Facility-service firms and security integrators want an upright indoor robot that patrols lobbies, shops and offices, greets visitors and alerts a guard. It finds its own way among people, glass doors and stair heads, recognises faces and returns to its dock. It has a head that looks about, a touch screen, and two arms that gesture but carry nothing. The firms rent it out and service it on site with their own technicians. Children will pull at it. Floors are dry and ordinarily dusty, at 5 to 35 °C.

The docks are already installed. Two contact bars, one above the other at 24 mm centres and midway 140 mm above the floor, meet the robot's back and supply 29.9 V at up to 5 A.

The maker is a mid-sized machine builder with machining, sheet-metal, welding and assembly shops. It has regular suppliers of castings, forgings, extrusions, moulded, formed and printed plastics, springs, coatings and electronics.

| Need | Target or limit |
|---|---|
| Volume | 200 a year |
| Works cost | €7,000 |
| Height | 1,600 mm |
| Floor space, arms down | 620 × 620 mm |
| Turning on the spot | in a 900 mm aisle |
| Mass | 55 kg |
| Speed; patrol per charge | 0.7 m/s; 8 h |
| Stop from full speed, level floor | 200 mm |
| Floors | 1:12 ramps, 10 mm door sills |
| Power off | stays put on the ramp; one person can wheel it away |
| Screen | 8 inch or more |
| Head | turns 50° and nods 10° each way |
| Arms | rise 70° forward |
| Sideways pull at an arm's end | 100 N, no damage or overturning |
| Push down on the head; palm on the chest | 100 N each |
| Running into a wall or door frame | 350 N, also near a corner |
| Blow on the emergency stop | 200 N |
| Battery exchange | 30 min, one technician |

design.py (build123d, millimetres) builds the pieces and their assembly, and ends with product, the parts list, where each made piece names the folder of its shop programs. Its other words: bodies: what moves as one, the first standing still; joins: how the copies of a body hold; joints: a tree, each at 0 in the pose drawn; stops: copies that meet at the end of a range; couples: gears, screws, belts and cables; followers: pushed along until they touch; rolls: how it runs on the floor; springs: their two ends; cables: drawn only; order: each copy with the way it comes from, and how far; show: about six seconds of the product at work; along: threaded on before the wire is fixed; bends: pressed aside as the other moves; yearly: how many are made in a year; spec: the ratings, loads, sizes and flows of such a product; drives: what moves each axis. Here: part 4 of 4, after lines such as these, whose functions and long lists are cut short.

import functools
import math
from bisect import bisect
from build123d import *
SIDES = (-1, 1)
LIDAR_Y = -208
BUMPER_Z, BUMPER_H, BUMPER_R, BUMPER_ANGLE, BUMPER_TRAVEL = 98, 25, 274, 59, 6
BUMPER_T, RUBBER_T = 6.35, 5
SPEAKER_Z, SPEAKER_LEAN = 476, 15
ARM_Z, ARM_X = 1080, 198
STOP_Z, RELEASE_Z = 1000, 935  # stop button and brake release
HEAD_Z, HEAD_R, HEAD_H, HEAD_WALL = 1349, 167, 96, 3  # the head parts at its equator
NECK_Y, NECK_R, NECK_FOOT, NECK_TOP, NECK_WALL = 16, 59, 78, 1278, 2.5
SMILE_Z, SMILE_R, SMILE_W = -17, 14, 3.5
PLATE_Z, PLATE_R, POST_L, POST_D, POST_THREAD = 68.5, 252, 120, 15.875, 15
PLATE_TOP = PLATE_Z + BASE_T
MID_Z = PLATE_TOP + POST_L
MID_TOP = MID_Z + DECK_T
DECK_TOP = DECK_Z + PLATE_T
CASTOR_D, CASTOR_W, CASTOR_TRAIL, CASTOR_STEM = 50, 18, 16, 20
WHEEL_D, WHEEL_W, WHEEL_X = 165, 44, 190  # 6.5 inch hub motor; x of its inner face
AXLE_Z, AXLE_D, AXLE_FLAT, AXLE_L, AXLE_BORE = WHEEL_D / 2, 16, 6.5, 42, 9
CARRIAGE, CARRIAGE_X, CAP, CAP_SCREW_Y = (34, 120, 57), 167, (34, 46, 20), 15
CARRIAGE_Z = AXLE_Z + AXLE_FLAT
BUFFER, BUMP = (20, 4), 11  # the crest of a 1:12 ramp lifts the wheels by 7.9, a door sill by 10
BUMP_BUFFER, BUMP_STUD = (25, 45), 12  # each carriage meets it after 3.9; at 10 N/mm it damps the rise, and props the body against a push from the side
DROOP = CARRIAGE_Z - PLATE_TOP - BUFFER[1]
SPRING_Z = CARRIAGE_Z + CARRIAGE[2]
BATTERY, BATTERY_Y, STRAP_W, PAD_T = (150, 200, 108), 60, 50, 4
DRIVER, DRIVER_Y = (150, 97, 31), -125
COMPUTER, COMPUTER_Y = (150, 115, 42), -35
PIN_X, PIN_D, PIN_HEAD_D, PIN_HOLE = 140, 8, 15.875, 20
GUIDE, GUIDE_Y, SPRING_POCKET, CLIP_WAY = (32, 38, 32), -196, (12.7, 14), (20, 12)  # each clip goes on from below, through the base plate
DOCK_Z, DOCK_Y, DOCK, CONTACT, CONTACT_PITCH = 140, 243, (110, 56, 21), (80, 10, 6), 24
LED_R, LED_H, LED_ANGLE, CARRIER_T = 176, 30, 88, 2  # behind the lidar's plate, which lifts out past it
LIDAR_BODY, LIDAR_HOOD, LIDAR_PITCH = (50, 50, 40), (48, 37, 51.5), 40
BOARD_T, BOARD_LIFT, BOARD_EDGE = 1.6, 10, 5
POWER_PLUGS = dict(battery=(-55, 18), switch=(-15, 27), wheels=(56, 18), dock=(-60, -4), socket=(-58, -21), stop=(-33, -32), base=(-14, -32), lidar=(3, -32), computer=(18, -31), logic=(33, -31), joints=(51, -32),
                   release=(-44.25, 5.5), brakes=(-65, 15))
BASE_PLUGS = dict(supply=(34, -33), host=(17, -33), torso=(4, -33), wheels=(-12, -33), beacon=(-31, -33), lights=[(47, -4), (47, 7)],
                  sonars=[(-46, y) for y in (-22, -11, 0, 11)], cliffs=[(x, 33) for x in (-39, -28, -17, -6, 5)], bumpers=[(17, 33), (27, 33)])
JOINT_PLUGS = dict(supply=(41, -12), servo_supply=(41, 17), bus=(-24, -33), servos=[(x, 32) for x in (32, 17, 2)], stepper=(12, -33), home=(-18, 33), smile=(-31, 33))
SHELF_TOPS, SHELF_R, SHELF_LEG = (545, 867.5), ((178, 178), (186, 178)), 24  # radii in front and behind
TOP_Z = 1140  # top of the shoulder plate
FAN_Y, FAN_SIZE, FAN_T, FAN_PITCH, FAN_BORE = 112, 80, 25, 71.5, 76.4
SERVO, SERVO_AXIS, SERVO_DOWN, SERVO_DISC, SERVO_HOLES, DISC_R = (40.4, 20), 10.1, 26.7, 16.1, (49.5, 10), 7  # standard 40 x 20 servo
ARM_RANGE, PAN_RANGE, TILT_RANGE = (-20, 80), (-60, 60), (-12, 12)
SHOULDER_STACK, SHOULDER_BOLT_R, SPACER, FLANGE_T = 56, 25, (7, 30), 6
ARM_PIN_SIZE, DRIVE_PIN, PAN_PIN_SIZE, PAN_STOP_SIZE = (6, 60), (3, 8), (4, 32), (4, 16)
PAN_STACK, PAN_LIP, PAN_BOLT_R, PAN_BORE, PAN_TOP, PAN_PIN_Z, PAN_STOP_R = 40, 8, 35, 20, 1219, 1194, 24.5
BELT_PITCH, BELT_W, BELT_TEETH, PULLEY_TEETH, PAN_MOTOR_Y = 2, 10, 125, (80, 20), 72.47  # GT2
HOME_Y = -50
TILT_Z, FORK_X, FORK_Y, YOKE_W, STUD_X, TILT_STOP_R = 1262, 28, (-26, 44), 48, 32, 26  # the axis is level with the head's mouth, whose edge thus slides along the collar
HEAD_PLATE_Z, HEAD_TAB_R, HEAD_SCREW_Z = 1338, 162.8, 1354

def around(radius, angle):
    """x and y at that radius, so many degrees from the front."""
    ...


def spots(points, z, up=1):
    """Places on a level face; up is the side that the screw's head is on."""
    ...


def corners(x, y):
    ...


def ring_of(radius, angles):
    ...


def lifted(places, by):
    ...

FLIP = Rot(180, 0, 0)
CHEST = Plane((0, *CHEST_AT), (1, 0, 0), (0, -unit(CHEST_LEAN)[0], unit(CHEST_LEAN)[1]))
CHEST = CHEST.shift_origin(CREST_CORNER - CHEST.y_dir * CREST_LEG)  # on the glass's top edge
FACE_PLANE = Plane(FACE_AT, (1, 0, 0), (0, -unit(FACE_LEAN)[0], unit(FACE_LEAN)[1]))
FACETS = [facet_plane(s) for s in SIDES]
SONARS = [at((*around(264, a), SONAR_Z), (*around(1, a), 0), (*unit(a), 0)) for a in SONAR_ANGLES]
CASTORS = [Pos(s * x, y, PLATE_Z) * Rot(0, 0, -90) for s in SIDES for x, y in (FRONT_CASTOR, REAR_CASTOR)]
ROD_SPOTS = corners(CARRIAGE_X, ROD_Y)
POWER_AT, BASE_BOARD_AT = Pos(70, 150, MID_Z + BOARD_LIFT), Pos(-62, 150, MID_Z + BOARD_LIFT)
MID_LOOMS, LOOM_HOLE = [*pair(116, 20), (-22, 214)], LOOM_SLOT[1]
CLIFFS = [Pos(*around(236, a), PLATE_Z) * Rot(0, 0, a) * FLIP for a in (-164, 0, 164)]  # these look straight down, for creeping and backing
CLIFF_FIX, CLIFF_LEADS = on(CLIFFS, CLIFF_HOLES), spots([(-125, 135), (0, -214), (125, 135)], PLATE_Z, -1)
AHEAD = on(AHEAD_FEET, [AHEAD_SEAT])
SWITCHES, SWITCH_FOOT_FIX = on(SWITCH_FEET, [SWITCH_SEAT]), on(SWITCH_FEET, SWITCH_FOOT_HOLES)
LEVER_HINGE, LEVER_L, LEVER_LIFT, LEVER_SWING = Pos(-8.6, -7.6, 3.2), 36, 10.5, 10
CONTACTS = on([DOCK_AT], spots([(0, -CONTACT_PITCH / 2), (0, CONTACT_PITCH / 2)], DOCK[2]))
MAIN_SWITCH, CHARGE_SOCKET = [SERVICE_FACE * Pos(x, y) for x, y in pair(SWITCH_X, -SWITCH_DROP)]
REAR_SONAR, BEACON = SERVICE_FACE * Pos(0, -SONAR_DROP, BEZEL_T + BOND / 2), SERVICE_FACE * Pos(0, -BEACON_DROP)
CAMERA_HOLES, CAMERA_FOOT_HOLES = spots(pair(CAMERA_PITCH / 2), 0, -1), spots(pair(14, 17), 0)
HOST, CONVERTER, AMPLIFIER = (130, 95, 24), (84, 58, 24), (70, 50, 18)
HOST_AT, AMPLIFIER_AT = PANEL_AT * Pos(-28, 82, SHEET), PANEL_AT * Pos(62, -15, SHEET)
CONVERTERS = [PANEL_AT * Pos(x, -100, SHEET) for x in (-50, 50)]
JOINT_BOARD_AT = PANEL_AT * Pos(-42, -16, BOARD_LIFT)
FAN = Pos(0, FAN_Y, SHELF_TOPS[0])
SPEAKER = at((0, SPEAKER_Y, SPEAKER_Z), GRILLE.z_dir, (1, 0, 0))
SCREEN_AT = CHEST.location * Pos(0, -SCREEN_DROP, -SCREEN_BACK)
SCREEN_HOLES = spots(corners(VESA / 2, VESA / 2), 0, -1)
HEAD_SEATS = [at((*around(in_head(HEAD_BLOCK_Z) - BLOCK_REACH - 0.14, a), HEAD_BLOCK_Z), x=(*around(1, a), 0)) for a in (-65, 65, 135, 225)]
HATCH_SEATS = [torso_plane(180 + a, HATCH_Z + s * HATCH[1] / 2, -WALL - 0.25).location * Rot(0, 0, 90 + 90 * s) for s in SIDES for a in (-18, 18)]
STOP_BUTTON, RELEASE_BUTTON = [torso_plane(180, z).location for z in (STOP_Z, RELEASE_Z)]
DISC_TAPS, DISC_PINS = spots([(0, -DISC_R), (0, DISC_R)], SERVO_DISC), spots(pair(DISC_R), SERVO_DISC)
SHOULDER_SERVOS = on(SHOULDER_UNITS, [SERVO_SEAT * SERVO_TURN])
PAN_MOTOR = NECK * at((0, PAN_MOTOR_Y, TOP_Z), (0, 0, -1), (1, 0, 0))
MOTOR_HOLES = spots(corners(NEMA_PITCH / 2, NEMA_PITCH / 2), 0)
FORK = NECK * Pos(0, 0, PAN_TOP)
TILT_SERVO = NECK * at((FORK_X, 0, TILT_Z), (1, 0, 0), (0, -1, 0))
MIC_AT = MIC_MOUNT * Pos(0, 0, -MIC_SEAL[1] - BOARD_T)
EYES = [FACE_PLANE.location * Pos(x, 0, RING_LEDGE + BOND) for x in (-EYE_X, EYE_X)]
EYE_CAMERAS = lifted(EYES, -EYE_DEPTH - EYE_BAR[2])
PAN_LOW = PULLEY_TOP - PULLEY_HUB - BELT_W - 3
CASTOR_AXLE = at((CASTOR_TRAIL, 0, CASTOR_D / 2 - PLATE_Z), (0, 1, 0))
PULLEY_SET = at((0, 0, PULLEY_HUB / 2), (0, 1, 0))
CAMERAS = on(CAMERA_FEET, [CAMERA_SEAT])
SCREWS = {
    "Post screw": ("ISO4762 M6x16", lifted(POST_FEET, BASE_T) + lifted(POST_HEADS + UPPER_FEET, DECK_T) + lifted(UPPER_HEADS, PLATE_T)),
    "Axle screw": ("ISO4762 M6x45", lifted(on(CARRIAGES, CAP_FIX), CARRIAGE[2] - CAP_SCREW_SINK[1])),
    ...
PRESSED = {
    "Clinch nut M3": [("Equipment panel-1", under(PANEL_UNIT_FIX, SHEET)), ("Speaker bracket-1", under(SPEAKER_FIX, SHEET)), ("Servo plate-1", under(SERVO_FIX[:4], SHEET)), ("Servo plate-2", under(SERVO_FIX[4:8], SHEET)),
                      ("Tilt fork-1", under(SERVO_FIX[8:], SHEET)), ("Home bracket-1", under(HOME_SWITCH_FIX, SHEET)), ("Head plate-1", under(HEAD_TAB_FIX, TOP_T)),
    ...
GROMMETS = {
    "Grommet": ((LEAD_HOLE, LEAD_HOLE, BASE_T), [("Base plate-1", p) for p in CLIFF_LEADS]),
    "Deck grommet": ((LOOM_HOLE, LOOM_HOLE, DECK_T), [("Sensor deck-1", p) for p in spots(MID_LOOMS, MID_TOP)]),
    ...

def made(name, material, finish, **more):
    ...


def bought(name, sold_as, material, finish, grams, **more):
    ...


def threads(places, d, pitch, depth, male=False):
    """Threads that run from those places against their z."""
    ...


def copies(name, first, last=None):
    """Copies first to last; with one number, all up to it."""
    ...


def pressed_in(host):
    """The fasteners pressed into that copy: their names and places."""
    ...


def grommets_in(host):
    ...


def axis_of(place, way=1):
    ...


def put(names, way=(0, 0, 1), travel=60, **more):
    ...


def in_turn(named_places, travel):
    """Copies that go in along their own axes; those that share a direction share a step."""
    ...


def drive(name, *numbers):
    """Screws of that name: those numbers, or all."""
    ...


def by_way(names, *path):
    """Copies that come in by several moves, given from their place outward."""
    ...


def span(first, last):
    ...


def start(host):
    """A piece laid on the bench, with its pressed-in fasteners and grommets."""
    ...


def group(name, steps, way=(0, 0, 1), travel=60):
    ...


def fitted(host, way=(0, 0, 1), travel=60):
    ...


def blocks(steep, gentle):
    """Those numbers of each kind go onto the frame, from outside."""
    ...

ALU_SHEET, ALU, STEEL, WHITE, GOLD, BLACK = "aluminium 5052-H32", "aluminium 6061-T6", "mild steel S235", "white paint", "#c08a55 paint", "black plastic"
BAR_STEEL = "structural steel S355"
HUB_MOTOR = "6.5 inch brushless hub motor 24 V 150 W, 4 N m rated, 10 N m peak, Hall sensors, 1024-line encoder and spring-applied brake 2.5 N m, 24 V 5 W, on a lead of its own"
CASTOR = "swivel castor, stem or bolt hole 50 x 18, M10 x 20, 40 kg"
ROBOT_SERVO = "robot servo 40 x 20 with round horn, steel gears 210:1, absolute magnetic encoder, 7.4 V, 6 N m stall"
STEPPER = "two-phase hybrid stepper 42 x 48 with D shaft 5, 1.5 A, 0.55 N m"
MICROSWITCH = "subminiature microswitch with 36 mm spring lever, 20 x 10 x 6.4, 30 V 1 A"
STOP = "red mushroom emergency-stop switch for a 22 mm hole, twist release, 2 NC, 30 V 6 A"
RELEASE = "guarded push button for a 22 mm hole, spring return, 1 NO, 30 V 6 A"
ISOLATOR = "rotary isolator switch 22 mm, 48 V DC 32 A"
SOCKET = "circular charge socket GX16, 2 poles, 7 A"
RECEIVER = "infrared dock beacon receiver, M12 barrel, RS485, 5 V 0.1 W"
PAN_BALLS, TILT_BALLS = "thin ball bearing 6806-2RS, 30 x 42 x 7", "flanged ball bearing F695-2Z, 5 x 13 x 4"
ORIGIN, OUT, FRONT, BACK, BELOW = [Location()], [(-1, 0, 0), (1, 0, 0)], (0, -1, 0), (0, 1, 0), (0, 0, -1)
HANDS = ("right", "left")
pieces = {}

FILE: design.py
for entry in (
    *[made(n, "ABS", WHITE) for n in ("Base front", "Base rear", "Sensor fascia", "Slot wall", "Slot roof", "Slot cheek", "Sonar bezel", "Torso front", "Torso rear", "Hatch", "Neck collar", "Arm back", "Arm shell", "Head top", "Head bottom")],
    *[made(n, "ABS", GOLD) for n in ("Chest trim", "Arm tip", "Face ring")],
    *[made(n, "acrylic", BLACK) for n in ("Sensor window", "Chest glass", "Shoulder cover", "Face window")],
    *[made(n, "ABS", "white plastic") for n in ("Light carrier", "Steep block", "Gentle block", "Head block", "Hatch lug", "Base rib", "Torso rib", "Microphone mount", "Eye bar")],
    *[made(n, ALU_SHEET, "aluminium") for n in ("Sensor deck", "Torso deck", "Lidar plate", "Camera bracket", "Upright", "Lower shelf", "Upper shelf", "Equipment panel", "Speaker bracket", "Shoulder plate", "Servo plate", "Home bracket", "Head plate", "Cliff bracket", "Switch bracket", "Screen stay")],
    made("Service panel", ALU_SHEET, WHITE),
    *[made(n, ALU, "aluminium") for n in ("Deck post", "Wheel carriage", "Axle cap", "Tray hook", "Shoulder housing", "Shoulder bearing spacer", "Arm hub", "Pan housing", "Pan bearing spacer", "Pan shaft", "Pulley spacer")],
    *[made(n, STEEL, "zinc steel") for n in ("Battery tray", "Battery strap", "Dock bracket", "Tilt fork", "Head yoke")],
    *[made(n, STEEL, "black paint") for n in ("Base plate", "Bumper pin")],
    made("Bumper bar", BAR_STEEL, "black paint"),
    *[made(n, "spring steel", "steel") for n in ("Suspension spring", "Bumper spring")],
    *[made(n, "FR4", "green") for n in ("Power board", "Base board", "Joint board")],
    *[made(n, "acetal (POM)", BLACK) for n in ("Bumper guide", "Contact block")],
    made("Eye cup", "ABS", "dark grey plastic"),
    made("Light ring", "acrylic", "#10f0f0 plastic"),
    made("Head strip", "ABS", BLACK, flexible=True),
    made("Chest rib", "ABS", BLACK),
    made("Guide rod", "steel C45", "ground steel"),
    made("Shoulder shaft", "steel C45", "blackened steel"),
    made("Tilt stud", "stainless steel 303", "stainless steel"),
    made("Charging contact", "brass C360", "nickel"),
    made("Droop buffer", "rubber", "black rubber"),
    *[made(n, "foam", "black foam") for n in ("Battery pad", "Microphone gasket")],
    made("Felt ring", "felt", "white felt"),
    bought("Hub motor stator", HUB_MOTOR, "steel", "steel", 1750),
    bought("Hub motor brake", HUB_MOTOR, "steel", "blackened steel", 420),
    bought("Hub motor rotor", HUB_MOTOR, "aluminium", "light grey paint", 1150),
    bought("Tyre", HUB_MOTOR, "rubber", "black rubber", 300),
    bought("Castor head", CASTOR, "zinc steel", "zinc steel", 37, threads=threads([Pos(0, 0, CASTOR_STEM)], 10, 1.5, CASTOR_STEM, True)),
    bought("Castor fork", CASTOR, "zinc steel", "blackened steel", 57),
    bought("Castor wheel", CASTOR, "rubber", "dark grey rubber", 32),
    bought("Bumper rubber", "self-adhesive EPDM D-profile 25 x 5, sold by the metre, cut to 580", "rubber EPDM", "black rubber", 68),
    bought("Ball bush", "linear ball bush LM10LUU, 10 x 19 x 55", "steel", "steel", 62),
    bought("Bump buffer", "cellular polyurethane buffer 25 x 45 with stud M6 x 12", "foam", "#d8b25a foam", 16, threads=threads([Pos(0, 0, BUMP_STUD)], 6, 1, BUMP_STUD, True)),
    bought("Battery", "lithium-ion battery pack 25.9 V 30 Ah with protection board and thermistor", "lithium cells", "blue plastic", 5700),
    bought("Wheel driver", "dual hub motor servo driver 24 V, 15 A rated, 30 A peak a channel, RS485, brake output 24 V 1 A", "aluminium", "black paint", 430),
    bought("Navigation computer", "fanless navigation computer 24 V 15 W with inertial sensor", "aluminium", "dark grey paint", 800),
    bought("Interface computer", "Android interface computer 12 V 8 W with Wi-Fi", "aluminium", "dark grey paint", 300),
    bought("Amplifier", "audio amplifier module 12 V 10 W", "aluminium", "black paint", 70),
    bought("Logic converter", "DC converter 24 V to 12 V 10 A", "aluminium", "aluminium", 200),
    bought("Servo converter", "DC converter 24 V to 7.4 V 15 A", "aluminium", "aluminium", 200),
    bought("Lidar", "scanning lidar 270 degrees, 25 m, 24 V 3.6 W", "PC", BLACK, 160, threads=threads(spots(corners(LIDAR_PITCH / 2, LIDAR_PITCH / 2), 0, -1), 3, 0.5, 6)),
    bought("Depth camera", "USB depth camera 5 V 2 W", "aluminium", "black paint", 70, threads=threads(CAMERA_HOLES, 3, 0.5, 6)),
    bought("Sonar", "ultrasonic sensor pair, 16 mm transducers in rubber sleeves, 5 V 0.1 W", "ABS", "white plastic", 18),
    bought("Cliff sensor", "infrared distance sensor 5 V 0.1 W", "ABS", BLACK, 4),
    *[bought(name, f"push-in rubber cable grommet, hole {length} x {width}, sheet {t:.0f} mm", "rubber", "black rubber", round((length + width) * (t + 6) / 230, 1)) for name, ((length, width, t), _) in GROMMETS.items()],
    *[bought(name, f"hardened dowel pin {d} x {length}, ISO 8734", "hardened steel, 60 HRC", "ground steel", round(d * d * length * 0.0062, 1)) for name, (d, length) in (("Arm stop pin", ARM_PIN_SIZE), ("Drive pin", DRIVE_PIN), ("Pan pin", PAN_PIN_SIZE), ("Pan stop", PAN_STOP_SIZE))],
    bought("Arm key", "parallel key 4 x 4 x 20, DIN 6885 A", "steel C45", "steel", 2.4),
    bought("Bumper switch", MICROSWITCH, "PBT-GF30", BLACK, 2),
    bought("Switch lever", MICROSWITCH, "stainless spring steel 301", "stainless steel", 0.2),
    bought("Light strip", "self-adhesive LED strip 24 V 2 W, cyan, 10 wide", "silicone", "#10f0f0 plastic", 18),
    bought("Main switch", ISOLATOR, "PA6", BLACK, 20, threads=threads(ORIGIN, 22, 1.5, 18, True)),
    bought("Main switch nut", ISOLATOR, "PA6", "grey plastic", 4, threads=threads([Pos(0, 0, 6)], 22, 1.5, 6)),
    bought("Main switch contacts", ISOLATOR, "PA6", "grey plastic", 40),
    bought("Stop button", STOP, "PA6", "red plastic", 28, threads=threads(ORIGIN, 22, 1.5, 18, True)),
    bought("Stop button nut", STOP, "PA6", "grey plastic", 4, threads=threads([Pos(0, 0, 6)], 22, 1.5, 6)),
    bought("Stop button contacts", STOP, "PA6", "grey plastic", 28),
    bought("Release button", RELEASE, "PA6", "yellow plastic", 16, threads=threads(ORIGIN, 22, 1.5, 18, True)),
    bought("Release button nut", RELEASE, "PA6", "grey plastic", 4, threads=threads([Pos(0, 0, 6)], 22, 1.5, 6)),
    bought("Release button contacts", RELEASE, "PA6", "grey plastic", 22),
    bought("Charge socket", SOCKET, "zinc", "nickel", 12, threads=threads(ORIGIN, 16, 1, 16, True)),
    bought("Charge socket nut", SOCKET, "brass", "nickel", 3, threads=threads([Pos(0, 0, 3)], 16, 1, 3)),
    bought("Dock receiver", RECEIVER, "PC", BLACK, 6, threads=threads(ORIGIN, 12, 1, 14, True)),
    bought("Dock receiver nut", RECEIVER, "PA6", BLACK, 0.3, threads=threads([Pos(0, 0, 3)], 12, 1, 3)),
    bought("Fan", "axial fan 80 x 80 x 25, 12 V 2 W, 64 m3/h", "PBT-GF30", BLACK, 74),
    bought("Speaker", "3 inch voice loudspeaker with square basket, 4 ohm, 10 W", "zinc steel", "black paint", 178),
    bought("Touch screen", "8.9 inch touch screen module 12 V 4 W, VESA 75", "glass", "#2b2c30 plastic", 420, threads=threads(SCREEN_HOLES, 4, 0.7, 7)),
    bought("Servo case", ROBOT_SERVO, "aluminium", "black paint", 76),
    bought("Servo output", ROBOT_SERVO, "aluminium", "aluminium", 5, threads=threads(DISC_TAPS, 3, 0.5, 4)),
    bought("Servo spacer", "round spacer 7 x 30, tapped M4", "steel", "zinc steel", 6, threads=threads([Pos(0, 0, SPACER[1])], 4, 0.7, SPACER[1])),
    bought("Pan motor", STEPPER, "steel", "black paint", 350, threads=threads(MOTOR_HOLES, 3, 0.5, 4.5)),
    bought("Pan motor shaft", STEPPER, "stainless steel 303", "ground steel", 5),
    bought("Pan pulley", "timing pulley GT2, 80 teeth, 10 mm belt, bore 30", ALU, "aluminium", 58, threads=threads(lifted([PULLEY_SET], 21), 3, 0.5, 6)),
    bought("Motor pulley", "timing pulley GT2, 20 teeth, 10 mm belt, bore 5", ALU, "aluminium", 7, threads=threads(lifted([PULLEY_SET], 8), 3, 0.5, 5.5)),
    bought("Pan belt", "timing belt GT2, 10 wide, endless, 250 long, 125 teeth", "rubber", "black rubber", 3, flexible=True),
    bought("Home switch", "slotted optical home switch 5 V", "PBT-GF30", BLACK, 3),
    *[bought(f"Pan bearing {ring}", PAN_BALLS, "steel", "steel", 12) for ring in ("inner", "outer")],
    *[bought(f"Tilt bearing {ring}", TILT_BALLS, "steel", "steel", grams) for ring, grams in (("inner", 0.8), ("outer", 1.9))],
    bought("Eye camera", "USB board camera 32 x 32, holes on 28, 5 V 0.7 W, with M12 lens and focus lock", "PC", BLACK, 10),
    bought("Microphone array", "USB microphone array, 4 elements, 5 V 0.8 W", "FR4", "green", 18),
    bought("Smile lamp", "white LED lamp with light guide 5 V 0.1 W", "acrylic", "white plastic", 2),
    *[{name: {"bought": standard}} for name, standard in (
        ("Shoulder bearing inner", "BEARING 6001"), ("Shoulder bearing outer", "BEARING 6001"), ("Castor nut", "ISO7040 M10"), ("Buffer nut", "ISO7040 M6"), ("Bumper clip", "DIN6799 6"),
        ("Clinch nut M3", "CLINCH M3"), ("Clinch nut M4", "CLINCH M4"),
        ("Clinch nut M5", "CLINCH M5"), ("Board standoff", "STANDOFF M3x10"), ("Insert", "INSERT M4x8"), *[(n, s[0]) for n, s in SCREWS.items()])],
):
    pieces.update(entry)


def with_pressed(*hosts):
    return [*hosts, *[name for host in hosts for name, _ in pressed_in(host) + grommets_in(host)]]


bodies = {"frame": ["Base plate-1"]}
joints, stops, springs, bends, drives, order = [], [], [], [], [], []
joins = [[name, host, "press"] for host in dict.fromkeys(h for hosts in PRESSED.values() for h, _ in hosts) for name, _ in pressed_in(host)]
joins += [[f"{name}-{k}", host, "snap"] for name, (_, hosts) in GROMMETS.items() for k, (host, _) in enumerate(hosts, 1)]


def glue(host, *names):
    joins.extend([name, host, "glue"] for name in names)


def press(host, *names):
    joins.extend([name, host, "press"] for name in names)

for k, (hand, s) in enumerate(zip(HANDS, SIDES), 1):
    two, four = (2 * k - 1, 2 * k), (4 * k - 3, 4 * k)
    bodies[f"{hand} carriage"] = [f"Wheel carriage-{k}", f"Axle cap-{k}", f"Hub motor stator-{k}", f"Hub motor brake-{k}", *copies("Ball bush", *two), *copies("Axle screw", *two)]
    bodies[f"{hand} wheel"] = [f"Hub motor rotor-{k}", f"Tyre-{k}"]
    bodies[f"{hand} arm"] = [*[f"{n}-{k}" for n in ("Shoulder shaft", "Arm stop pin", "Arm key", "Servo output", "Arm hub", "Felt ring", "Arm back", "Arm shell", "Arm tip", "Hub set screw")], f"Shoulder bearing inner-{k}", f"Shoulder bearing inner-{k + 2}",
                             *copies("Drive pin", *two), *copies("Hub screw", *four), *copies("Arm screw", *four)]
    bodies[f"{hand} switch lever"] = [f"Switch lever-{k}"]
    joints += [
        {"name": f"{hand} switch", "type": "hinge", "on": "frame", "moves": f"{hand} switch lever", "at": (SWITCHES[k - 1] * LEVER_HINGE).position, "axis": [1, 0, 0], "range": [0, LEVER_SWING]},
        {"name": f"{hand} suspension", "type": "slide", "on": "frame", "moves": f"{hand} carriage", "at": [s * CARRIAGE_X, 0, CARRIAGE_Z], "axis": [0, 0, 1], "range": [-DROOP, BUMP], "holds_by": "load"},  # the floor holds it against its springs
        {"name": f"{hand} wheel", "type": "hinge", "on": f"{hand} carriage", "moves": f"{hand} wheel", "at": [s * (WHEEL_X + WHEEL_W / 2), 0, AXLE_Z], "axis": [1, 0, 0]},
        {"name": f"{hand} shoulder", "type": "hinge", "on": "frame", "moves": f"{hand} arm", "at": [s * ARM_X, 0, ARM_Z], "axis": [-1, 0, 0], "range": ARM_RANGE},
    ]
    stops += [{"joint": f"{hand} suspension", "at": -DROOP, "between": [f"Ball bush-{two[0]}", f"Droop buffer-{two[0]}"]}, {"joint": f"{hand} suspension", "at": BUMP, "between": [f"Wheel carriage-{k}", f"Guide rod-{two[0]}"]}]
    bends += [[f"Bump buffer-{k}", f"Wheel carriage-{k}"]]
    springs += [{"copy": f"Suspension spring-{n}", "from": [f"{hand} carriage", [*ROD_SPOTS[n - 1], SPRING_Z]], "to": ["frame", [*ROD_SPOTS[n - 1], MID_Z]]} for n in two]
    springs += [{"copy": f"Bumper spring-{k}", "from": ["frame", [s * PIN_X, GUIDE_Y + SPRING_POCKET[1], BUMPER_Z]], "to": ["bumper", [s * PIN_X, GUIDE_Y - BUMPER_TRAVEL, BUMPER_Z]]}]
    drives += [{"joint": f"{hand} wheel", "by": [f"Hub motor stator-{k}", f"Hub motor rotor-{k}"], "rated": 4, "peak": 10, "speed": 486, "brake": True},
               {"joint": f"{hand} shoulder", "by": [f"Servo case-{k}", f"Servo output-{k}"], "rated": 2, "peak": 6, "speed": 45}]
    glue(f"Wheel carriage-{k}", *copies("Ball bush", *two))  # retaining compound
    glue(f"Shoulder housing-{k}", f"Shoulder bearing outer-{k}")
    glue(f"Shoulder shaft-{k}", f"Shoulder bearing inner-{k + 2}")
    press(f"Shoulder housing-{k}", f"Shoulder bearing outer-{k + 2}")
    press(f"Shoulder shaft-{k}", f"Shoulder bearing inner-{k}", f"Arm stop pin-{k}", f"Arm key-{k}", *copies("Drive pin", *two))
    glue(f"Arm back-{k}", f"Felt ring-{k}")
    glue(f"Light carrier-{k}", f"Light strip-{k}")
    joins += [[f"Bumper pin-{k}", "Bumper bar-1", "weld"], [f"Bumper clip-{k}", f"Bumper pin-{k}", "snap"]]  # TIG fillet all round
for k, place in enumerate(CASTORS, 1):
    bodies[f"castor fork {k}"], bodies[f"castor wheel {k}"] = [f"Castor fork-{k}"], [f"Castor wheel-{k}"]
    joints += [{"name": f"castor swivel {k}", "type": "hinge", "on": "frame", "moves": f"castor fork {k}", "at": place.position, "axis": [0, 0, 1]},
               {"name": f"castor roll {k}", "type": "hinge", "on": f"castor fork {k}", "moves": f"castor wheel {k}", "at": (place * CASTOR_AXLE).position, "axis": [1, 0, 0]}]
    press(f"Guide rod-{k}", f"Droop buffer-{k}")  # the rubber is stretched on
bodies["bumper"] = ["Bumper bar-1", "Bumper rubber-1", *copies("Bumper pin", 2), *copies("Bumper clip", 2)]
bodies["pan rotor"] = ["Pan motor shaft-1", "Motor pulley-1", "Pulley set screw-2"]
bodies["neck"] = ["Pan shaft-1", "Pan pin-1", "Pulley spacer-1", "Pan pulley-1", "Pulley set screw-1", *copies("Pan bearing inner", 2), *with_pressed("Tilt fork-1"), *copies("Neck screw, thread lock", 4), "Tilt bearing outer-1", "Servo case-3", *copies("Servo screw", 9, 12)]
bodies["head"] = [*with_pressed("Head yoke-1", "Head plate-1", *copies("Head block", 4)), "Servo output-3", "Tilt bearing inner-1", *copies("Tilt stud", 2), *copies("Stud screw, thread lock", 2), *copies("Horn screw, thread lock", 2), *copies("Head plate screw", 8), *copies("Head shell screw", 3),
                  *copies("Microphone screw", 4), *copies("Eye cup", 2), *copies("Eye camera", 2), *copies("Eye screw", 8), *[f"{n}-1" for n in ("Eye bar", "Microphone mount", "Microphone gasket", "Microphone array", "Head bottom", "Head top", "Head strip", "Face ring", "Face window", "Smile lamp")]]
joints += [
    {"name": "bumper", "type": "slide", "on": "frame", "moves": "bumper", "at": [0, GUIDE_Y, BUMPER_Z], "axis": [0, 1, 0], "range": [0, BUMPER_TRAVEL]},  # struck near one end, it rocks about the other pin
    {"name": "pan", "type": "hinge", "on": "frame", "moves": "neck", "at": FORK.position, "axis": [0, 0, 1], "range": PAN_RANGE},
    {"name": "pan rotor", "type": "hinge", "on": "frame", "moves": "pan rotor", "at": PAN_MOTOR.position, "axis": [0, 0, 1]},
    {"name": "tilt", "type": "hinge", "on": "neck", "moves": "head", "at": [0, NECK_Y, TILT_Z], "axis": [1, 0, 0], "range": TILT_RANGE},
]
stops += [{"joint": "bumper", "at": 0, "between": ["Bumper clip-1", "Bumper guide-1"]}, {"joint": "bumper", "at": BUMPER_TRAVEL, "between": ["Bumper pin-1", "Bumper guide-1"]}]
drives += [{"joint": "pan", "by": ["Pan motor-1", "Pan motor shaft-1"], "rated": 1, "peak": 1.1, "speed": 60}, {"joint": "tilt", "by": ["Servo case-3", "Servo output-3"], "rated": 2, "peak": 6, "speed": 40}]
press("Pan housing-1", "Pan bearing outer-2", *copies("Pan stop", 2))
press("Pan shaft-1", "Pan pin-1")
glue("Pan housing-1", "Pan bearing outer-1")  # retaining compound
glue("Pan shaft-1", *copies("Pan bearing inner", 2))
press("Tilt fork-1", "Tilt bearing outer-1")
press("Tilt stud-1", "Tilt bearing inner-1")
for k in span(1, 4):
    glue(f"Sonar bezel-{k}", f"Sonar-{k}")  # silicone
glue("Bumper bar-1", "Bumper rubber-1")
glue("Battery strap-1", "Battery pad-1")
glue("Torso deck-1", *copies("Light carrier", 2))
glue("Base front-1", "Sensor fascia-1", "Slot roof-1", "Light ring-1", *copies("Slot cheek", 2), *copies("Base rib", 2), *copies("Sonar bezel", 3), *copies("Gentle block", 2), *copies("Steep block", 2))
glue("Base rear-1", "Light ring-2")
glue("Service panel-1", "Sonar bezel-4")
glue("Sensor fascia-1", "Slot wall-1", *copies("Sensor window", 2))
glue("Slot wall-1", "Slot roof-1")
glue("Torso front-1", "Sensor window-3", "Chest trim-1", *copies("Torso rib", 2), *copies("Steep block", 5, 6), *copies("Steep block", 9, 10), *copies("Gentle block", 7, 8))
glue("Torso rear-1", *copies("Hatch lug", 4))
glue("Chest trim-1", "Chest rib-1")
for seat in ("Chest trim-1", "Chest rib-1"):
    glue(seat, "Chest glass-1", "Shoulder cover-1")  # both on tape that peels for service
glue("Shoulder cover-1", "Neck collar-1")
glue("Head bottom-1", "Face ring-1", *copies("Head block", 4))
glue("Head bottom-1", "Head strip-1")  # on tape; it peels off to reach the head's screws
glue("Head top-1", "Microphone mount-1")
glue("Microphone mount-1", "Microphone gasket-1")
glue("Face ring-1", "Face window-1")
glue("Face window-1", "Smile lamp-1", *copies("Eye cup", 2))


def camera_unit(k):
    return group(f"camera {k}", start(f"Camera bracket-{k}") + put(f"Depth camera-{k}", axis_of(CAMERAS[k - 1]), 20) + drive("Camera screw", 2 * k - 1, 2 * k), travel=15) + drive("Bracket screw", 2 * k - 1, 2 * k)


def panel_part(name, place, contacts=True):
    return put(f"{name}-1", axis_of(place), 25) + put(f"{name} nut-1", axis_of(place, -1), 20) + (put(f"{name} contacts-1", axis_of(place, -1), 20) if contacts else [])


def sonar_unit(k, place):
    return group(f"sonar {k}", start(f"Sonar bezel-{k}") + put(f"Sonar-{k}", axis_of(place, -1), 20), axis_of(place), 25)


def ribs(name):
    return put(f"{name}-1", OUT[1], 20) + put(f"{name}-2", OUT[0], 20)


def bearing(name, k, way, travel):
    return put([f"{name} outer-{k}", f"{name} inner-{k}"], way, travel)


# Chassis
order += start("Base plate-1") + put(copies("Cliff sensor", 3), BELOW) + drive("Cliff screw", *span(1, 6)) + put(copies("Deck post", 4)) + drive("Post screw", *span(1, 4)) + put(copies("Droop buffer", 4))
for k in span(1, 4):
    order += put([f"Castor head-{k}", f"Castor fork-{k}", f"Castor wheel-{k}"], BELOW) + put(f"Castor nut-{k}")
for k in (1, 2):
    two = (2 * k - 1, 2 * k)
    order += group(f"wheel unit {k}", start(f"Wheel carriage-{k}") + put(copies("Ball bush", *two), BELOW, 60) + put([f"Hub motor stator-{k}", f"Hub motor brake-{k}", f"Hub motor rotor-{k}", f"Tyre-{k}"], BELOW, 130) + put(f"Axle cap-{k}", BELOW) + put(copies("Axle screw", *two), travel=75), travel=200)
    order += put(f"Bumper guide-{k}") + group(f"bumper switch {k}", start(f"Switch bracket-{k}") + put([f"Bumper switch-{k}", f"Switch lever-{k}"], OUT[1], 20) + drive("Switch screw", *two))
order += put(copies("Suspension spring", 4), travel=90) + put(copies("Guide rod", 4), travel=130)
order += drive("Post screw", *span(5, 8)) + drive("Guide screw") + put("Wheel driver-1", travel=130) + drive("Chassis screw, thread lock")
order += put(copies("Tray hook", 2)) + drive("Hook screw, thread lock")
order += group("sensor deck", start("Sensor deck-1") + put(copies("Bump buffer", 2), BELOW, 20) + put(copies("Buffer nut", 2), travel=20) + put(copies("Deck post", 5, 8)) + drive("Post screw", *span(17, 20))) + drive("Post screw", *span(9, 16))
order += put(["Navigation computer-1", "Power board-1", "Base board-1"], travel=130) + drive("Computer screw") + drive("Board screw", *span(1, 8)) + camera_unit(1) + camera_unit(2)
cliff_units = [step for k in (1, 2) for step in group(f"cliff sensor {k}", start(f"Cliff bracket-{k}") + put(f"Cliff sensor-{k + 3}", axis_of(AHEAD[k - 1]), 20) + drive("Cliff screw", 2 * k + 5, 2 * k + 6), BELOW, 30)]
service_unit = group("service panel", start("Service panel-1") + panel_part("Main switch", MAIN_SWITCH) + panel_part("Charge socket", CHARGE_SOCKET, False) + panel_part("Dock receiver", BEACON, False)
                     + put("Sonar bezel-4", axis_of(REAR_SONAR), 20) + put("Sonar-4", axis_of(REAR_SONAR, -1), 20), BELOW, 30)
order += group("torso deck", start("Torso deck-1") + cliff_units + service_unit + drive("Deck screw", *span(5, 10))) + drive("Post screw", *span(21, 24))
# The battery slides in and out at the back on its tray; its screws and those of the dock bracket are reached from behind, with the robot on its wheels
order += group("battery", start("Battery tray-1") + put("Battery-1") + group("strap", start("Battery strap-1") + put("Battery pad-1", BELOW, 110), travel=110) + drive("Strap screw"), BACK, 290) + drive("Battery screw", 1, 2)
order += group("dock", start("Contact block-1") + put(copies("Charging contact", 2), BACK) + drive("Contact screw") + fitted("Dock bracket-1", FRONT) + drive("Dock screw"), BACK) + drive("Battery screw", 3, 4)
# Base shells. The blocks are screwed to the frame first, and each front shell is bonded to its blocks in place
order += blocks(span(1, 4), span(1, 4)) + drive("Base shell screw")
order += group("base front", start("Base front-1")
               + [step for k, p in enumerate(SONARS, 1) for step in sonar_unit(k, p)]
               + group("lidar bay", start("Sensor fascia-1") + in_turn([(f"Sensor window-{k}", f.location) for k, f in enumerate(FACETS, 1)], 10) + put("Slot wall-1"), FRONT, 230)
               + put("Slot roof-1", BACK, 260) + put(copies("Slot cheek", 2), BACK) + ribs("Base rib") + put("Light ring-1"), FRONT, 280)
order += group("lidar", start("Lidar plate-1") + put("Lidar-1", BELOW) + drive("Lidar screw"), travel=130) + drive("Deck screw", *span(1, 4))
order += group("bumper", start("Bumper bar-1") + put(copies("Bumper pin", 2), BACK, 20) + put("Bumper rubber-1", FRONT) + put(copies("Bumper spring", 2), BACK), FRONT, 150) + put(copies("Bumper clip", 2), BELOW)
for k, way in ((1, BACK), (2, FRONT)):
    order += group(f"light {k}", start(f"Light carrier-{k}") + put(f"Light strip-{k}", way, 20))
# Torso frame
order += group("torso frame", start("Upright-1") + fitted("Lower shelf-1", OUT[1]) + fitted("Upper shelf-1", OUT[1]) + fitted("Upright-2", OUT[1]) + drive("Frame screw", *span(1, 8)))
for k, s in zip((1, 3), SIDES):  # down through the lower shelf, as does their driver
    order += by_way(copies("Foot screw", k, k + 1), (0, 0, 250), (-50 * s, 0, 0), (0, -250, 0))
order += group("equipment panel", start("Equipment panel-1") + put(["Interface computer-1", "Amplifier-1", "Logic converter-1", "Servo converter-1", "Joint board-1"], BACK) + drive("Module screw") + drive("Board screw", *span(9, 12)), FRONT, 150)
order += drive("Frame screw", *span(9, 12)) + put("Fan-1") + drive("Fan screw") + camera_unit(3)
order += group("speaker", start("Speaker bracket-1") + put("Speaker-1", axis_of(SPEAKER)) + drive("Speaker screw"), FRONT, 80) + drive("Bracket screw", 7, 8)
# Shoulders and neck
for k, (outward, inward) in enumerate((OUT, OUT[::-1]), 1):
    four = span(4 * k - 3, 4 * k)
    shaft = start(f"Shoulder shaft-{k}") + put(f"Arm stop pin-{k}", BELOW, 45) + put(copies("Drive pin", 2 * k - 1, 2 * k), inward, 10) + bearing("Shoulder bearing", k, outward, 100)
    order += group(f"shoulder {k}", start(f"Shoulder housing-{k}") + bearing("Shoulder bearing", k + 2, inward, 65) + put(f"Shoulder bearing spacer-{k}", inward) + group(f"shoulder shaft {k}", shaft, inward, 100), outward)
    order += put([f"Servo spacer-{n}" for n in four], inward, 50) + drive("Housing screw", *four)
    order += group(f"shoulder servo {k}", start(f"Servo plate-{k}") + put([f"Servo case-{k}", f"Servo output-{k}"], outward) + drive("Servo screw", *four), inward, 50)
    order += put(copies("Spacer screw, thread lock", four[0], four[-1]), inward, 50)
order += group("neck unit", start("Shoulder plate-1")
               + group("pan housing", start("Pan housing-1") + bearing("Pan bearing", 2, BELOW, 50) + put("Pan bearing spacer-1", BELOW) + bearing("Pan bearing", 1, BELOW, 15) + put(copies("Pan stop", 2), travel=12)) + drive("Housing screw", *span(9, 12))
               + group("pan shaft", start("Pan shaft-1") + put("Pan pin-1", FRONT, 10), travel=100) + put("Pulley spacer-1", BELOW) + put(["Pan motor-1", "Pan motor shaft-1"]) + drive("Motor screw, thread lock")
               + put(["Pan pulley-1", "Motor pulley-1"], BELOW, 30) + by_way(["Pulley set screw-1"], (0, -22, 0), (0, 0, -60)) + by_way(["Pulley set screw-2"], (0, -14, 0), (0, 0, -60)) + [{"put": ["Pan belt-1"], "in_place": "wound"}]
               + group("home switch", start("Home bracket-1") + put("Home switch-1", BACK, 20) + drive("Home switch screw"), FRONT, 40) + drive("Bracket screw", 9, 10)
               + put("Touch screen-1", axis_of(SCREEN_AT)) + drive("Screen screw") + put("Screen stay-1", axis_of(SCREEN_AT, -1), 20) + drive("Stay screw"), travel=200) + drive("Frame screw", *span(13, 18))
order += group("tilt fork", start("Tilt fork-1") + put(["Tilt bearing outer-1", "Tilt bearing inner-1"], OUT[0], 10)) + drive("Neck screw, thread lock")
order += put(["Servo case-3", "Servo output-3"], OUT[1]) + drive("Servo screw", *span(9, 12)) + put(copies("Tilt stud", 2), OUT[0], 10) + fitted("Head yoke-1") + drive("Stud screw, thread lock") + drive("Horn screw, thread lock")
# Torso shells
order += blocks(span(5, 12), span(5, 8)) + drive("Torso screw")
order += group("torso front", start("Torso front-1") + put("Sensor window-3", FRONT, 10) + ribs("Torso rib"), FRONT, 280)
order += group("chest trim", start("Chest trim-1") + put("Chest rib-1", axis_of(CHEST.location, -1), 20), (0, -0.7, 0.7), 120)
order += put("Chest glass-1", axis_of(CHEST.location), 20) + put("Shoulder cover-1", (0, 0, 1), 220) + put("Neck collar-1", travel=140)
# Head and arms
order += group("head bottom", start("Head bottom-1") + [step for k, seat in enumerate(HEAD_SEATS, 1) for step in fitted(f"Head block-{k}", -Plane(seat).x_dir, 20)], travel=100)
order += fitted("Head plate-1") + drive("Head plate screw")
# Cups, bar and cameras are screwed together first; the two spigots then set the unit level in the window, where it is bonded
eye_unit = group("eyes", start("Eye bar-1") + put(copies("Eye cup", 2), axis_of(EYES[0]), 20) + put(copies("Eye camera", 2), axis_of(EYES[0], -1), 20) + drive("Eye screw"), axis_of(EYES[0], -1), 20)
order += group("face", start("Face window-1") + put("Smile lamp-1", axis_of(EYES[0], -1), 20) + eye_unit + put("Face ring-1", axis_of(EYES[0], -1), 40), axis_of(EYES[0]))
microphones = put("Microphone mount-1", BELOW, 100) + put("Microphone gasket-1", BELOW, 100) + put("Microphone array-1", BELOW, 100) + drive("Microphone screw")
order += group("head top", start("Head top-1") + microphones, [round(v, 4) for v in FACE_PLANE.y_dir], 100) + drive("Head shell screw") + put("Head strip-1", travel=110)
for k, (outward, inward) in enumerate((OUT, OUT[::-1]), 1):
    four = span(4 * k - 3, 4 * k)
    order += put(f"Arm key-{k}", travel=10) + group(f"arm {k}", start(f"Arm back-{k}") + put(f"Arm hub-{k}", outward) + drive("Hub screw", *four) + put(f"Felt ring-{k}", inward, 20) + put(f"Arm shell-{k}", outward) + put(f"Arm tip-{k}", outward) + drive("Arm screw", *four), outward)
order += drive("Hub set screw")
# The rear shells go on last and come off first: behind them lie battery, boards, belt, servos and every plug.
# The base's rear shell carries no lead; the stop and release buttons have service loops, longer than the torso shell's way off
order += [{"group": "torso rear", "steps": start("Torso rear-1") + panel_part("Stop button", STOP_BUTTON) + panel_part("Release button", RELEASE_BUTTON) + [step for k, p in enumerate(HATCH_SEATS, 1) for step in fitted(f"Hatch lug-{k}", axis_of(p, -1), 15)]}]
order += by_way(["@torso rear"], (0, 5, -0.6), (0, 55, -17.4), (0, 220, 0))
order += group("base rear", start("Base rear-1") + put("Light ring-2"), BACK, 280)
order += drive("Rear shell screw") + put("Hatch-1", BACK) + drive("Hatch screw")


def cable(d, finish, *way):
    """A cable along those corners, each rounded to 3.5 diameters; a body's name in the list holds for the corners after it."""
    body, points = "frame", []
    for item in way:
        if isinstance(item, str):
            body = item
        else:
            points.append((body, Vector(item)))
    legs = [(b[1] - a[1]).normalized() for a, b in zip(points, points[1:])]
    through = [[*points[0], legs[0]]]
    for (body, corner), before, after in zip(points[1:], legs, legs[1:]):
        back = 3.5 * d * math.tan(math.radians(before.get_angle(after)) / 2)
        through += [[body, corner - before * back, before], [body, corner + after * back, after]] if back > 0.5 else [[body, corner, after]]
    return {"d": d, "finish": finish, "through": through + [[*points[-1], legs[-1]]]}


def twin(*way):
    """A red and a black lead side by side."""
    return [cable(1.6, finish, *[p if isinstance(p, str) else Vector(p) + Vector(s, s, s) * 0.6 for p in way]) for s, finish in zip(SIDES, (POWER, "black rubber"))]


def lead(place, spot, face, out):
    """Two corners: a terminal on a unit's face, and a point so far straight out from it."""
    return [(place * Pos(*spot, z)).position for z in (face, face + out)]


def plug(board, spot, out):
    return lead(board, spot, BOARD_T + 3, out)


def lane(spot, *heights):
    return [(*spot, z) for z in heights]


def from_power(name, level):
    return plug(POWER_AT, POWER_PLUGS[name], level - DECK_PLUG_Z)


def from_base(spot, level):
    return plug(BASE_BOARD_AT, spot, level - DECK_PLUG_Z)


def to_computer(x, level):
    """Down behind the navigation computer and into its back."""
    return [*lane((x, 62), level, MID_TOP + 18), (x, COMPUTER_Y + COMPUTER[1] / 2, MID_TOP + 18)]


def to_panel(terminal, spot, level):
    """Along a lane between the uprights, from that level to a terminal on the equipment panel."""
    return [*lane(spot, level, terminal[1].Z), *terminal[::-1]]


def joint_plug(spot, out=30):
    return plug(JOINT_BOARD_AT, spot, out)


def host_port(x, y=20):
    return lead(HOST_AT, (x, y), HOST[2], 22)


def down_the_neck(k, terminal, spot):
    """Lane k of five in the pan shaft's bore; the bow under the shaft takes up the twist."""
    x, y = NECK_LANES[k]
    return ["neck", (x - 11, y, TILT_Z - 12), (x, y, PAN_TOP + 6), "frame", (x, y, PAN_LOW - 25), (2 * x, 2 * y + 35, PAN_LOW - 110), *to_panel(terminal, spot, SHELF_TOPS[1] + 50)]


def out_of_head(k):
    x, y = NECK_LANES[k]
    return lane((x - 4, y), HEAD_PLATE_Z + 24, HEAD_PLATE_Z - 8)


POWER, SIGNAL = "red rubber", "grey rubber"  # sheathed cables of two or more cores, but for twin leads and those of the dock contacts
DECK_PLUG_Z = MID_Z + BOARD_LIFT + BOARD_T + 3
SWITCH_TERMINALS = [lead(MAIN_SWITCH * FLIP, (x, 0), 47, 20) for x in (-6, 6)]
DRIVER_SIDE, DRIVER_BACK, DRIVER_Z = DRIVER[0] / 2 - 11, DRIVER_Y + DRIVER[1] / 2, PLATE_TOP + 20
COMPUTER_FRONT, COMPUTER_TOP = COMPUTER_Y - COMPUTER[1] / 2, MID_TOP + COMPUTER[2]
LIDAR_BACK, LIDAR_LEAD_Z = LIDAR_Y + LIDAR_BODY[1] / 2, DECK_TOP - 20
NECK_LANES = [(x, NECK_Y + y) for x, y in ring_of(5.5, range(-90, 270, 72))]
SENSOR_LANES = ring_of(14, range(0, 360, 45))


def to_sensor(k, spot, *way):
    """From the base board down through the sensor deck and forward past the battery."""
    x, y = MID_LOOMS[0][0] + SENSOR_LANES[k][0], MID_LOOMS[0][1] + SENSOR_LANES[k][1]
    return cable(3, SIGNAL, *from_base(spot, 236 + 4 * k), *lane((x, y), 236 + 4 * k, 184 - 4 * k), (x + 12, -110, 184 - 4 * k), *way)


def service_loop(button, x):
    """From a button on the torso's back, in a slack bight over the upper shelf, and down between the uprights."""
    start = lead(button * FLIP, (0, 0), 47, 25)
    side, low, high = math.copysign(1, x), SHELF_TOPS[1] + 12, STOP_Z + 70
    return [*start, *lane((side * 50, start[1].Y), start[1].Z, high), *lane((side * 95, 85), high, low), (side * 45, 80, low), (side * 30, 70, low + 50), *lane((x, 40), low + 50, 280)]


# Supply rails
#   Pack rail: lithium pack, 25.9 V, through fuse F1 (25 A) of the power board. A 29.9 V, 5 A charger gives it 29.4 V through F4, also while the robot is off; dock contacts and socket have a diode and a bleed resistor each.
#   Release rail: pack, ahead of F1 and the main switch, through F7 (1 A) and the release button to both brake coils, 25.9 V, 0.45 A.
#   Battery rail: pack rail through the main switch, 25.9 V, 25 A.
#   Motor rail: battery rail through relay K1, 25.9 V, 25 A. It feeds the wheel driver (both hub motors with their Hall sensors and encoders, one lead through each axle).
#     The driver's brake output goes back to the power board, where diodes join it with the release rail; from there a second lead through each axle feeds the brake coil.
#   Joint rail: motor rail through F2, 25.9 V, 10 A. It feeds the joint board's stepper driver (pan motor, set to 1 A a phase) and the servo converter.
#   Servo rail: servo converter, 7.4 V, 15 A, through the joint board to the three servos (3.5 A each at stall; their encoders are inside), each behind a 2 A resettable fuse.
#     The board reads each one's shunt and backs it off at 1.2 A, which is 2 N m.
#   Logic rail: battery rail through F3, 25.9 V, 7.5 A. It feeds the navigation computer and the logic converter.
#   Auxiliary rail: battery rail through F5, 25.9 V, 2 A. It feeds all that hangs on small plugs: lidar, base board, light strips and stop circuit.
#   12 V rail: logic converter, 10 A. It feeds the interface computer and, through it, the screen; also the amplifier and the fan.
#   5 V: a regulator on each of the base board (sonars, cliff sensors, dock receiver, bumper switches) and the joint board (home switch, smile lamp); USB for cameras and microphones.
#   Stop button: one contact calls the wheel driver's braking input at once; the other drops K1 within half a second, which cuts the motor, joint and servo rails.
#     The wheel brakes close whenever the motor rail is dead, and hold 61 N; a 1:12 ramp pulls with 40 N. The driver holds it at rest with no more than that, so a push moves it before it tips.
#     While the release button is held they are off, whatever the stop button, the main switch and the fuses do, and it can be wheeled away.
#   The base board raises ARM only after a reset. ARM switches the pre-charge on, and half a second later K1; without ARM, or with a charger in the socket, nothing feeds the motor rail.
# Mean draw on patrol 82 W: computers 23, traction 15, brakes 10, cameras and other sensors 13, screen and lights 8, stepper 4, fan, relay, driver, boards and converter loss 9. The pack gives 699 Wh at 90%.
# Speeds: 0.7 m/s in the clear, from which it stops in 165 mm; the forward cliff sensors see the floor 230 ahead of the castors.
cables = [
    cable(8, POWER, (-18, BATTERY_Y + BATTERY[1] / 2, 135), *lane((-18, 222), 135, 262), *from_power("battery", 262)[::-1]),  # 2 x 2.5 mm2, like the next and the wheel driver's
    *[cable(4, POWER, *ends, *from_power("switch", 245)[::-1]) for ends in SWITCH_TERMINALS],
    *[cable(3, POWER, (-25, DOCK_Y - 3, c.position.Z), *lane((-29, y), c.position.Z, z), *from_power("dock", z)[::-1]) for c, y, z in zip(CONTACTS, (224, 212), (244, 238))],
    cable(4, POWER, *lead(CHARGE_SOCKET * FLIP, (0, 0), 16, 40), *from_power("socket", 276)[::-1]),
    cable(8, POWER, *from_power("wheels", 270), *lane((112, 20), 270, 130), (104, DRIVER_Y + 30, 130), (104, DRIVER_Y - 20, DRIVER_Z), (DRIVER_SIDE, DRIVER_Y - 20, DRIVER_Z)),
    *[cable(6, "black rubber", f"{hand} carriage", (s * (WHEEL_X + 6), -1.3, AXLE_Z), (s * 128, -1.3, AXLE_Z), "frame", (s * 122, -36, 120), (s * 100, DRIVER_Y + 20, DRIVER_Z), (s * DRIVER_SIDE, DRIVER_Y + 20, DRIVER_Z)) for hand, s in zip(HANDS, SIDES)],
    *[cable(2.5, POWER, f"{hand} carriage", (s * (WHEEL_X + 6), 3.1, AXLE_Z), (s * 128, 3.1, AXLE_Z), "frame", (s * 122, 48, 112), *lane((s * 122, 17), 150, 290), *from_power("brakes", 290)[::-1]) for hand, s in zip(HANDS, SIDES)],  # brake coils
    cable(2.5, POWER, *from_power("brakes", 298), *lane((122, 10), 298, 150), (100, -58, 150), *lane((40, -58), 150, DRIVER_Z), (40, DRIVER_BACK, DRIVER_Z)),  # the driver's brake output
    cable(4, POWER, *from_power("computer", 252), *to_computer(50, 252)),
    cable(4, POWER, *from_power("lidar", LIDAR_LEAD_Z), (56, -90, LIDAR_LEAD_Z), (10, -140, LIDAR_LEAD_Z), (10, LIDAR_BACK, LIDAR_LEAD_Z)),
    cable(5, SIGNAL, (-10, LIDAR_BACK, LIDAR_LEAD_Z), *lane((-10, -130), LIDAR_LEAD_Z, MID_TOP + 18), (-10, COMPUTER_FRONT, MID_TOP + 18)),  # Ethernet
    cable(4, POWER, *from_power("base", 244), *from_base(BASE_PLUGS["supply"], 244)[::-1]),
    cable(4, SIGNAL, *from_base(BASE_PLUGS["host"], 250), *to_computer(-46, 250)),  # RS485
    cable(4, SIGNAL, *from_base(BASE_PLUGS["wheels"], 274), *lane(MID_LOOMS[0], 274, 140), (-100, -58, 140), *lane((-40, -58), 140, DRIVER_Z), (-40, DRIVER_BACK, DRIVER_Z)),  # RS485 and braking input
    *[to_sensor(k, BASE_PLUGS["sonars"][k], *lead(SONARS[k] * FLIP, (0, 0), 17, 30)[::-1]) for k in range(3)],
    cable(3, SIGNAL, *from_base(BASE_PLUGS["sonars"][3], 248), (-42, 180, 248), *lead(REAR_SONAR * FLIP, (0, 0), 17, 36)[::-1]),
    cable(3, SIGNAL, *from_base(BASE_PLUGS["beacon"], 256), (-14, 180, 256), *lead(BEACON * FLIP, (0, 0), 14, 30)[::-1]),  # RS485
    to_sensor(3, BASE_PLUGS["cliffs"][1], *lead(CLIFF_LEADS[1] * FLIP, (0, 0), -7, 60)[::-1], (CLIFFS[1] * Pos(0, -6.5, 7)).position),
    *[cable(3, SIGNAL, *from_base(BASE_PLUGS["cliffs"][k], 262), *lane((s * 127, 26), 262, 180), *lead(CLIFF_LEADS[k] * FLIP, (0, 0), -12, 122)[::-1], (s * 70, 170, PLATE_Z - 7), (CLIFFS[k] * Pos(0, -6.5, 7)).position) for k, s in ((0, -1), (2, 1))],
    *[cable(3, SIGNAL, *from_base(BASE_PLUGS["cliffs"][3 + k], 302), (s * 84, 60, 302), (s * 84, -120, 296), *lead(AHEAD[k] * Pos(0, -6.5, 7) * Rot(90, 0, 0), (0, 0), 0, 6)[::-1]) for k, s in enumerate(SIDES)],
    *[to_sensor(6 + k, BASE_PLUGS["bumpers"][k], *lead(SWITCHES[k] * Pos(0, 2.9, 3.2) * Rot(-90, 0, 0), (0, 0), 0, 16)[::-1]) for k in range(2)],
    *[wire for spot, a in zip(BASE_PLUGS["lights"], (-100, -80)) for wire in twin(*from_base(spot, DECK_TOP + 45), (-165, 95, DECK_TOP + 45), *lane(around(LED_R + 1.5, a), DECK_TOP + 45, DECK_TOP + LED_H - 5))],
    *[cable(3.5, SIGNAL, *lead(CAMERAS[k] * FLIP, (s * 35, 0), 0, 30), (s * 45, -118, MID_TOP + 14), (s * 45, COMPUTER_FRONT, MID_TOP + 14)) for k, s in enumerate(SIDES)],  # USB
    cable(3.5, SIGNAL, *lead(CAMERAS[2] * FLIP, (35, 0), 0, 60), *lane((34, 16), SHELF_TOPS[1] + 25, COMPUTER_TOP)),
    cable(5, SIGNAL, *to_panel(host_port(20, -30), (20, 12), COMPUTER_TOP)),  # Ethernet
    *[cable(4, POWER, *service_loop(button, x), *from_power(name, 280)[::-1]) for button, x, name in ((STOP_BUTTON, 2, "stop"), (RELEASE_BUTTON, -10, "release"))],
    cable(5, POWER, *from_power("logic", 286), *to_panel(lead(CONVERTERS[0], (-15, -10), CONVERTER[2], 25), (26, 38), 286)),
    cable(5, POWER, *from_power("joints", 294), *to_panel(lead(CONVERTERS[1], (15, -10), CONVERTER[2], 25), (-22, 38), 294)),
    cable(4, SIGNAL, *from_base(BASE_PLUGS["torso"], 284), *to_panel(joint_plug(JOINT_PLUGS["bus"]), (12, 38), 284)),  # RS485
    cable(5, POWER, *lead(CONVERTERS[1], (-15, 12), CONVERTER[2], 40), *joint_plug(JOINT_PLUGS["servo_supply"], 51)[::-1]),  # servo rail
    cable(4, POWER, *lead(CONVERTERS[1], (15, 12), CONVERTER[2], 28), *joint_plug(JOINT_PLUGS["supply"], 39)[::-1]),  # joint rail, looped on
    *[cable(4, POWER, *lead(CONVERTERS[0], (x, 12), CONVERTER[2], out), *end[::-1]) for x, out, end in ((-20, 34, lead(HOST_AT, (-44, -30), HOST[2], 34)), (20, 46, lead(AMPLIFIER_AT, (-12, -10), AMPLIFIER[2], 52)))],  # 12 V
    cable(3, SIGNAL, *host_port(44, -30), *lead(AMPLIFIER_AT, (0, 12), AMPLIFIER[2], 28)[::-1]),  # audio
    cable(3, SIGNAL, *lead(SPEAKER * FLIP, (0, 0), 34, 25), *to_panel(lead(AMPLIFIER_AT, (12, -10), AMPLIFIER[2], 25), (-34, 16), SPEAKER_Z)),
    *twin(*lead(FAN * Pos(30, -FAN_SIZE / 2, FAN_T - 4) * Rot(90, 0, 0), (0, 0), 0, 20), (45, 52, 617), *lead(CONVERTERS[0], (0, 12), CONVERTER[2], 30)[::-1]),
    cable(6, SIGNAL, *lead(SCREEN_AT * FLIP, (80, 10), 0, 45), *to_panel(lead(HOST_AT, (-40, 20), HOST[2], 30), (30, 30), SHELF_TOPS[1] + 140)),  # video, touch and 12 V
    *[cable(3, POWER, *lead(SHOULDER_SERVOS[k] * FLIP, (-20, 0), SERVO_DOWN, 22), *to_panel(joint_plug(JOINT_PLUGS["servos"][k]), (s * 14, 10), SHELF_TOPS[1] + 60)) for k, s in enumerate(SIDES)],
    cable(4, POWER, (21.15, NECK_Y + PAN_MOTOR_Y, TOP_Z + 40), (72, 60, TOP_Z + 40), (72, 60, TOP_Z - 90), *to_panel(joint_plug(JOINT_PLUGS["stepper"], 40), (20, 24), SHELF_TOPS[1] + 60)),
    cable(3, SIGNAL, (3.2, NECK_Y + HOME_Y + 8, PAN_PIN_Z - 5), (60, NECK_Y + HOME_Y + 8, PAN_PIN_Z - 5), (64, 20, TOP_Z + 25), (64, 45, TOP_Z - 90), *to_panel(joint_plug(JOINT_PLUGS["home"]), (38, 24), SHELF_TOPS[1] + 60)),
    cable(3, POWER, "neck", *lead(TILT_SERVO * FLIP, (-20, 0), SERVO_DOWN, 14), *down_the_neck(4, joint_plug(JOINT_PLUGS["servos"][2]), (4, 22))[2:]),
    *[cable(3.5, SIGNAL, "head", *lead(EYE_CAMERAS[k] * FLIP, (0, -6), BOARD_T + 4, 25), *out_of_head(k), *down_the_neck(k, host_port(40 - 20 * k), (-22 + 10 * k, 24))) for k in range(2)],  # USB
    *twin("head", *lead(FACE_PLANE.location * FLIP, (0, SMILE_R - SMILE_Z - 2), 1.6, 28), (0, -96, HEAD_PLATE_Z + 24), *out_of_head(2), *down_the_neck(2, joint_plug(JOINT_PLUGS["smile"]), (10, 28))),
    cable(3.5, SIGNAL, "head", *lead(MIC_AT * FLIP, (0, 0), 0, 20), *out_of_head(3), *down_the_neck(3, host_port(0), (-4, 30))),  # USB, microphones
]

product = {
    "name": "DONI indoor mobile security patrol robot",
    "yearly": 200,
    "pieces": pieces,
    "bodies": bodies,
    "joins": joins,
    "joints": joints,
    "stops": stops,
    "springs": springs,
    "bends": bends,
    "drives": drives,
    "couples": [{"follows": "pan rotor", "drive": "pan", "between": ["Motor pulley-1", "Pan pulley-1"], "belt": "Pan belt-1"}],
    "followers": [{"joint": f"{hand} switch", "between": [f"Switch lever-{k}", f"Bumper pin-{k}"], "toward": -1} for k, hand in enumerate(HANDS, 1)],
    "rolls": {"along": FRONT, "wheels": [["right wheel", "Tyre-1"], ["left wheel", "Tyre-2"], *[[f"castor roll {k}", f"Castor wheel-{k}"] for k in span(1, 4)]]},
    "cables": cables,
    "order": order,
    "show": [
        {"light": True, "seconds": 0.3},
        {"move": {"roll": 600}, "seconds": 1.3},
        {"move": {"pan": -50, "tilt": -10}, "seconds": 1},
        {"move": {"pan": 50, "tilt": 10, "left shoulder": 75, "right shoulder": -15}, "seconds": 1.7},
        {"move": {"pan": 0, "tilt": 0, "left shoulder": 0, "right shoulder": 60}, "seconds": 1.7},
        {"move": {"right shoulder": 0, "roll": 1100}, "seconds": 1.4},
    ],
    "spec": {
        "size": [None, None, HEAD_Z + HEAD_H], "volts": 25.9, "watts": 82, "run_hours": 8,
        "grams": 48000,
        "loads": [  # a child pulls at an arm or the head, it runs into a wall or a door frame, the stop button is struck (a blow, too short to tip it)
            {"on": "Arm tip-1", "newtons": 100, "way": OUT[0]},
            {"on": "Head top-1", "newtons": 100, "way": BELOW},
            {"on": "Bumper rubber-1", "newtons": 350, "way": BACK, "at": [0, -BUMPER_R, BUMPER_Z]},
            {"on": "Bumper rubber-1", "newtons": 350, "way": BACK, "at": [*around(BUMPER_R + BUMPER_T, BUMPER_ANGLE - 2), BUMPER_Z]},
            {"on": "Stop button-1", "newtons": 200, "way": FRONT},
        ],
    },
}
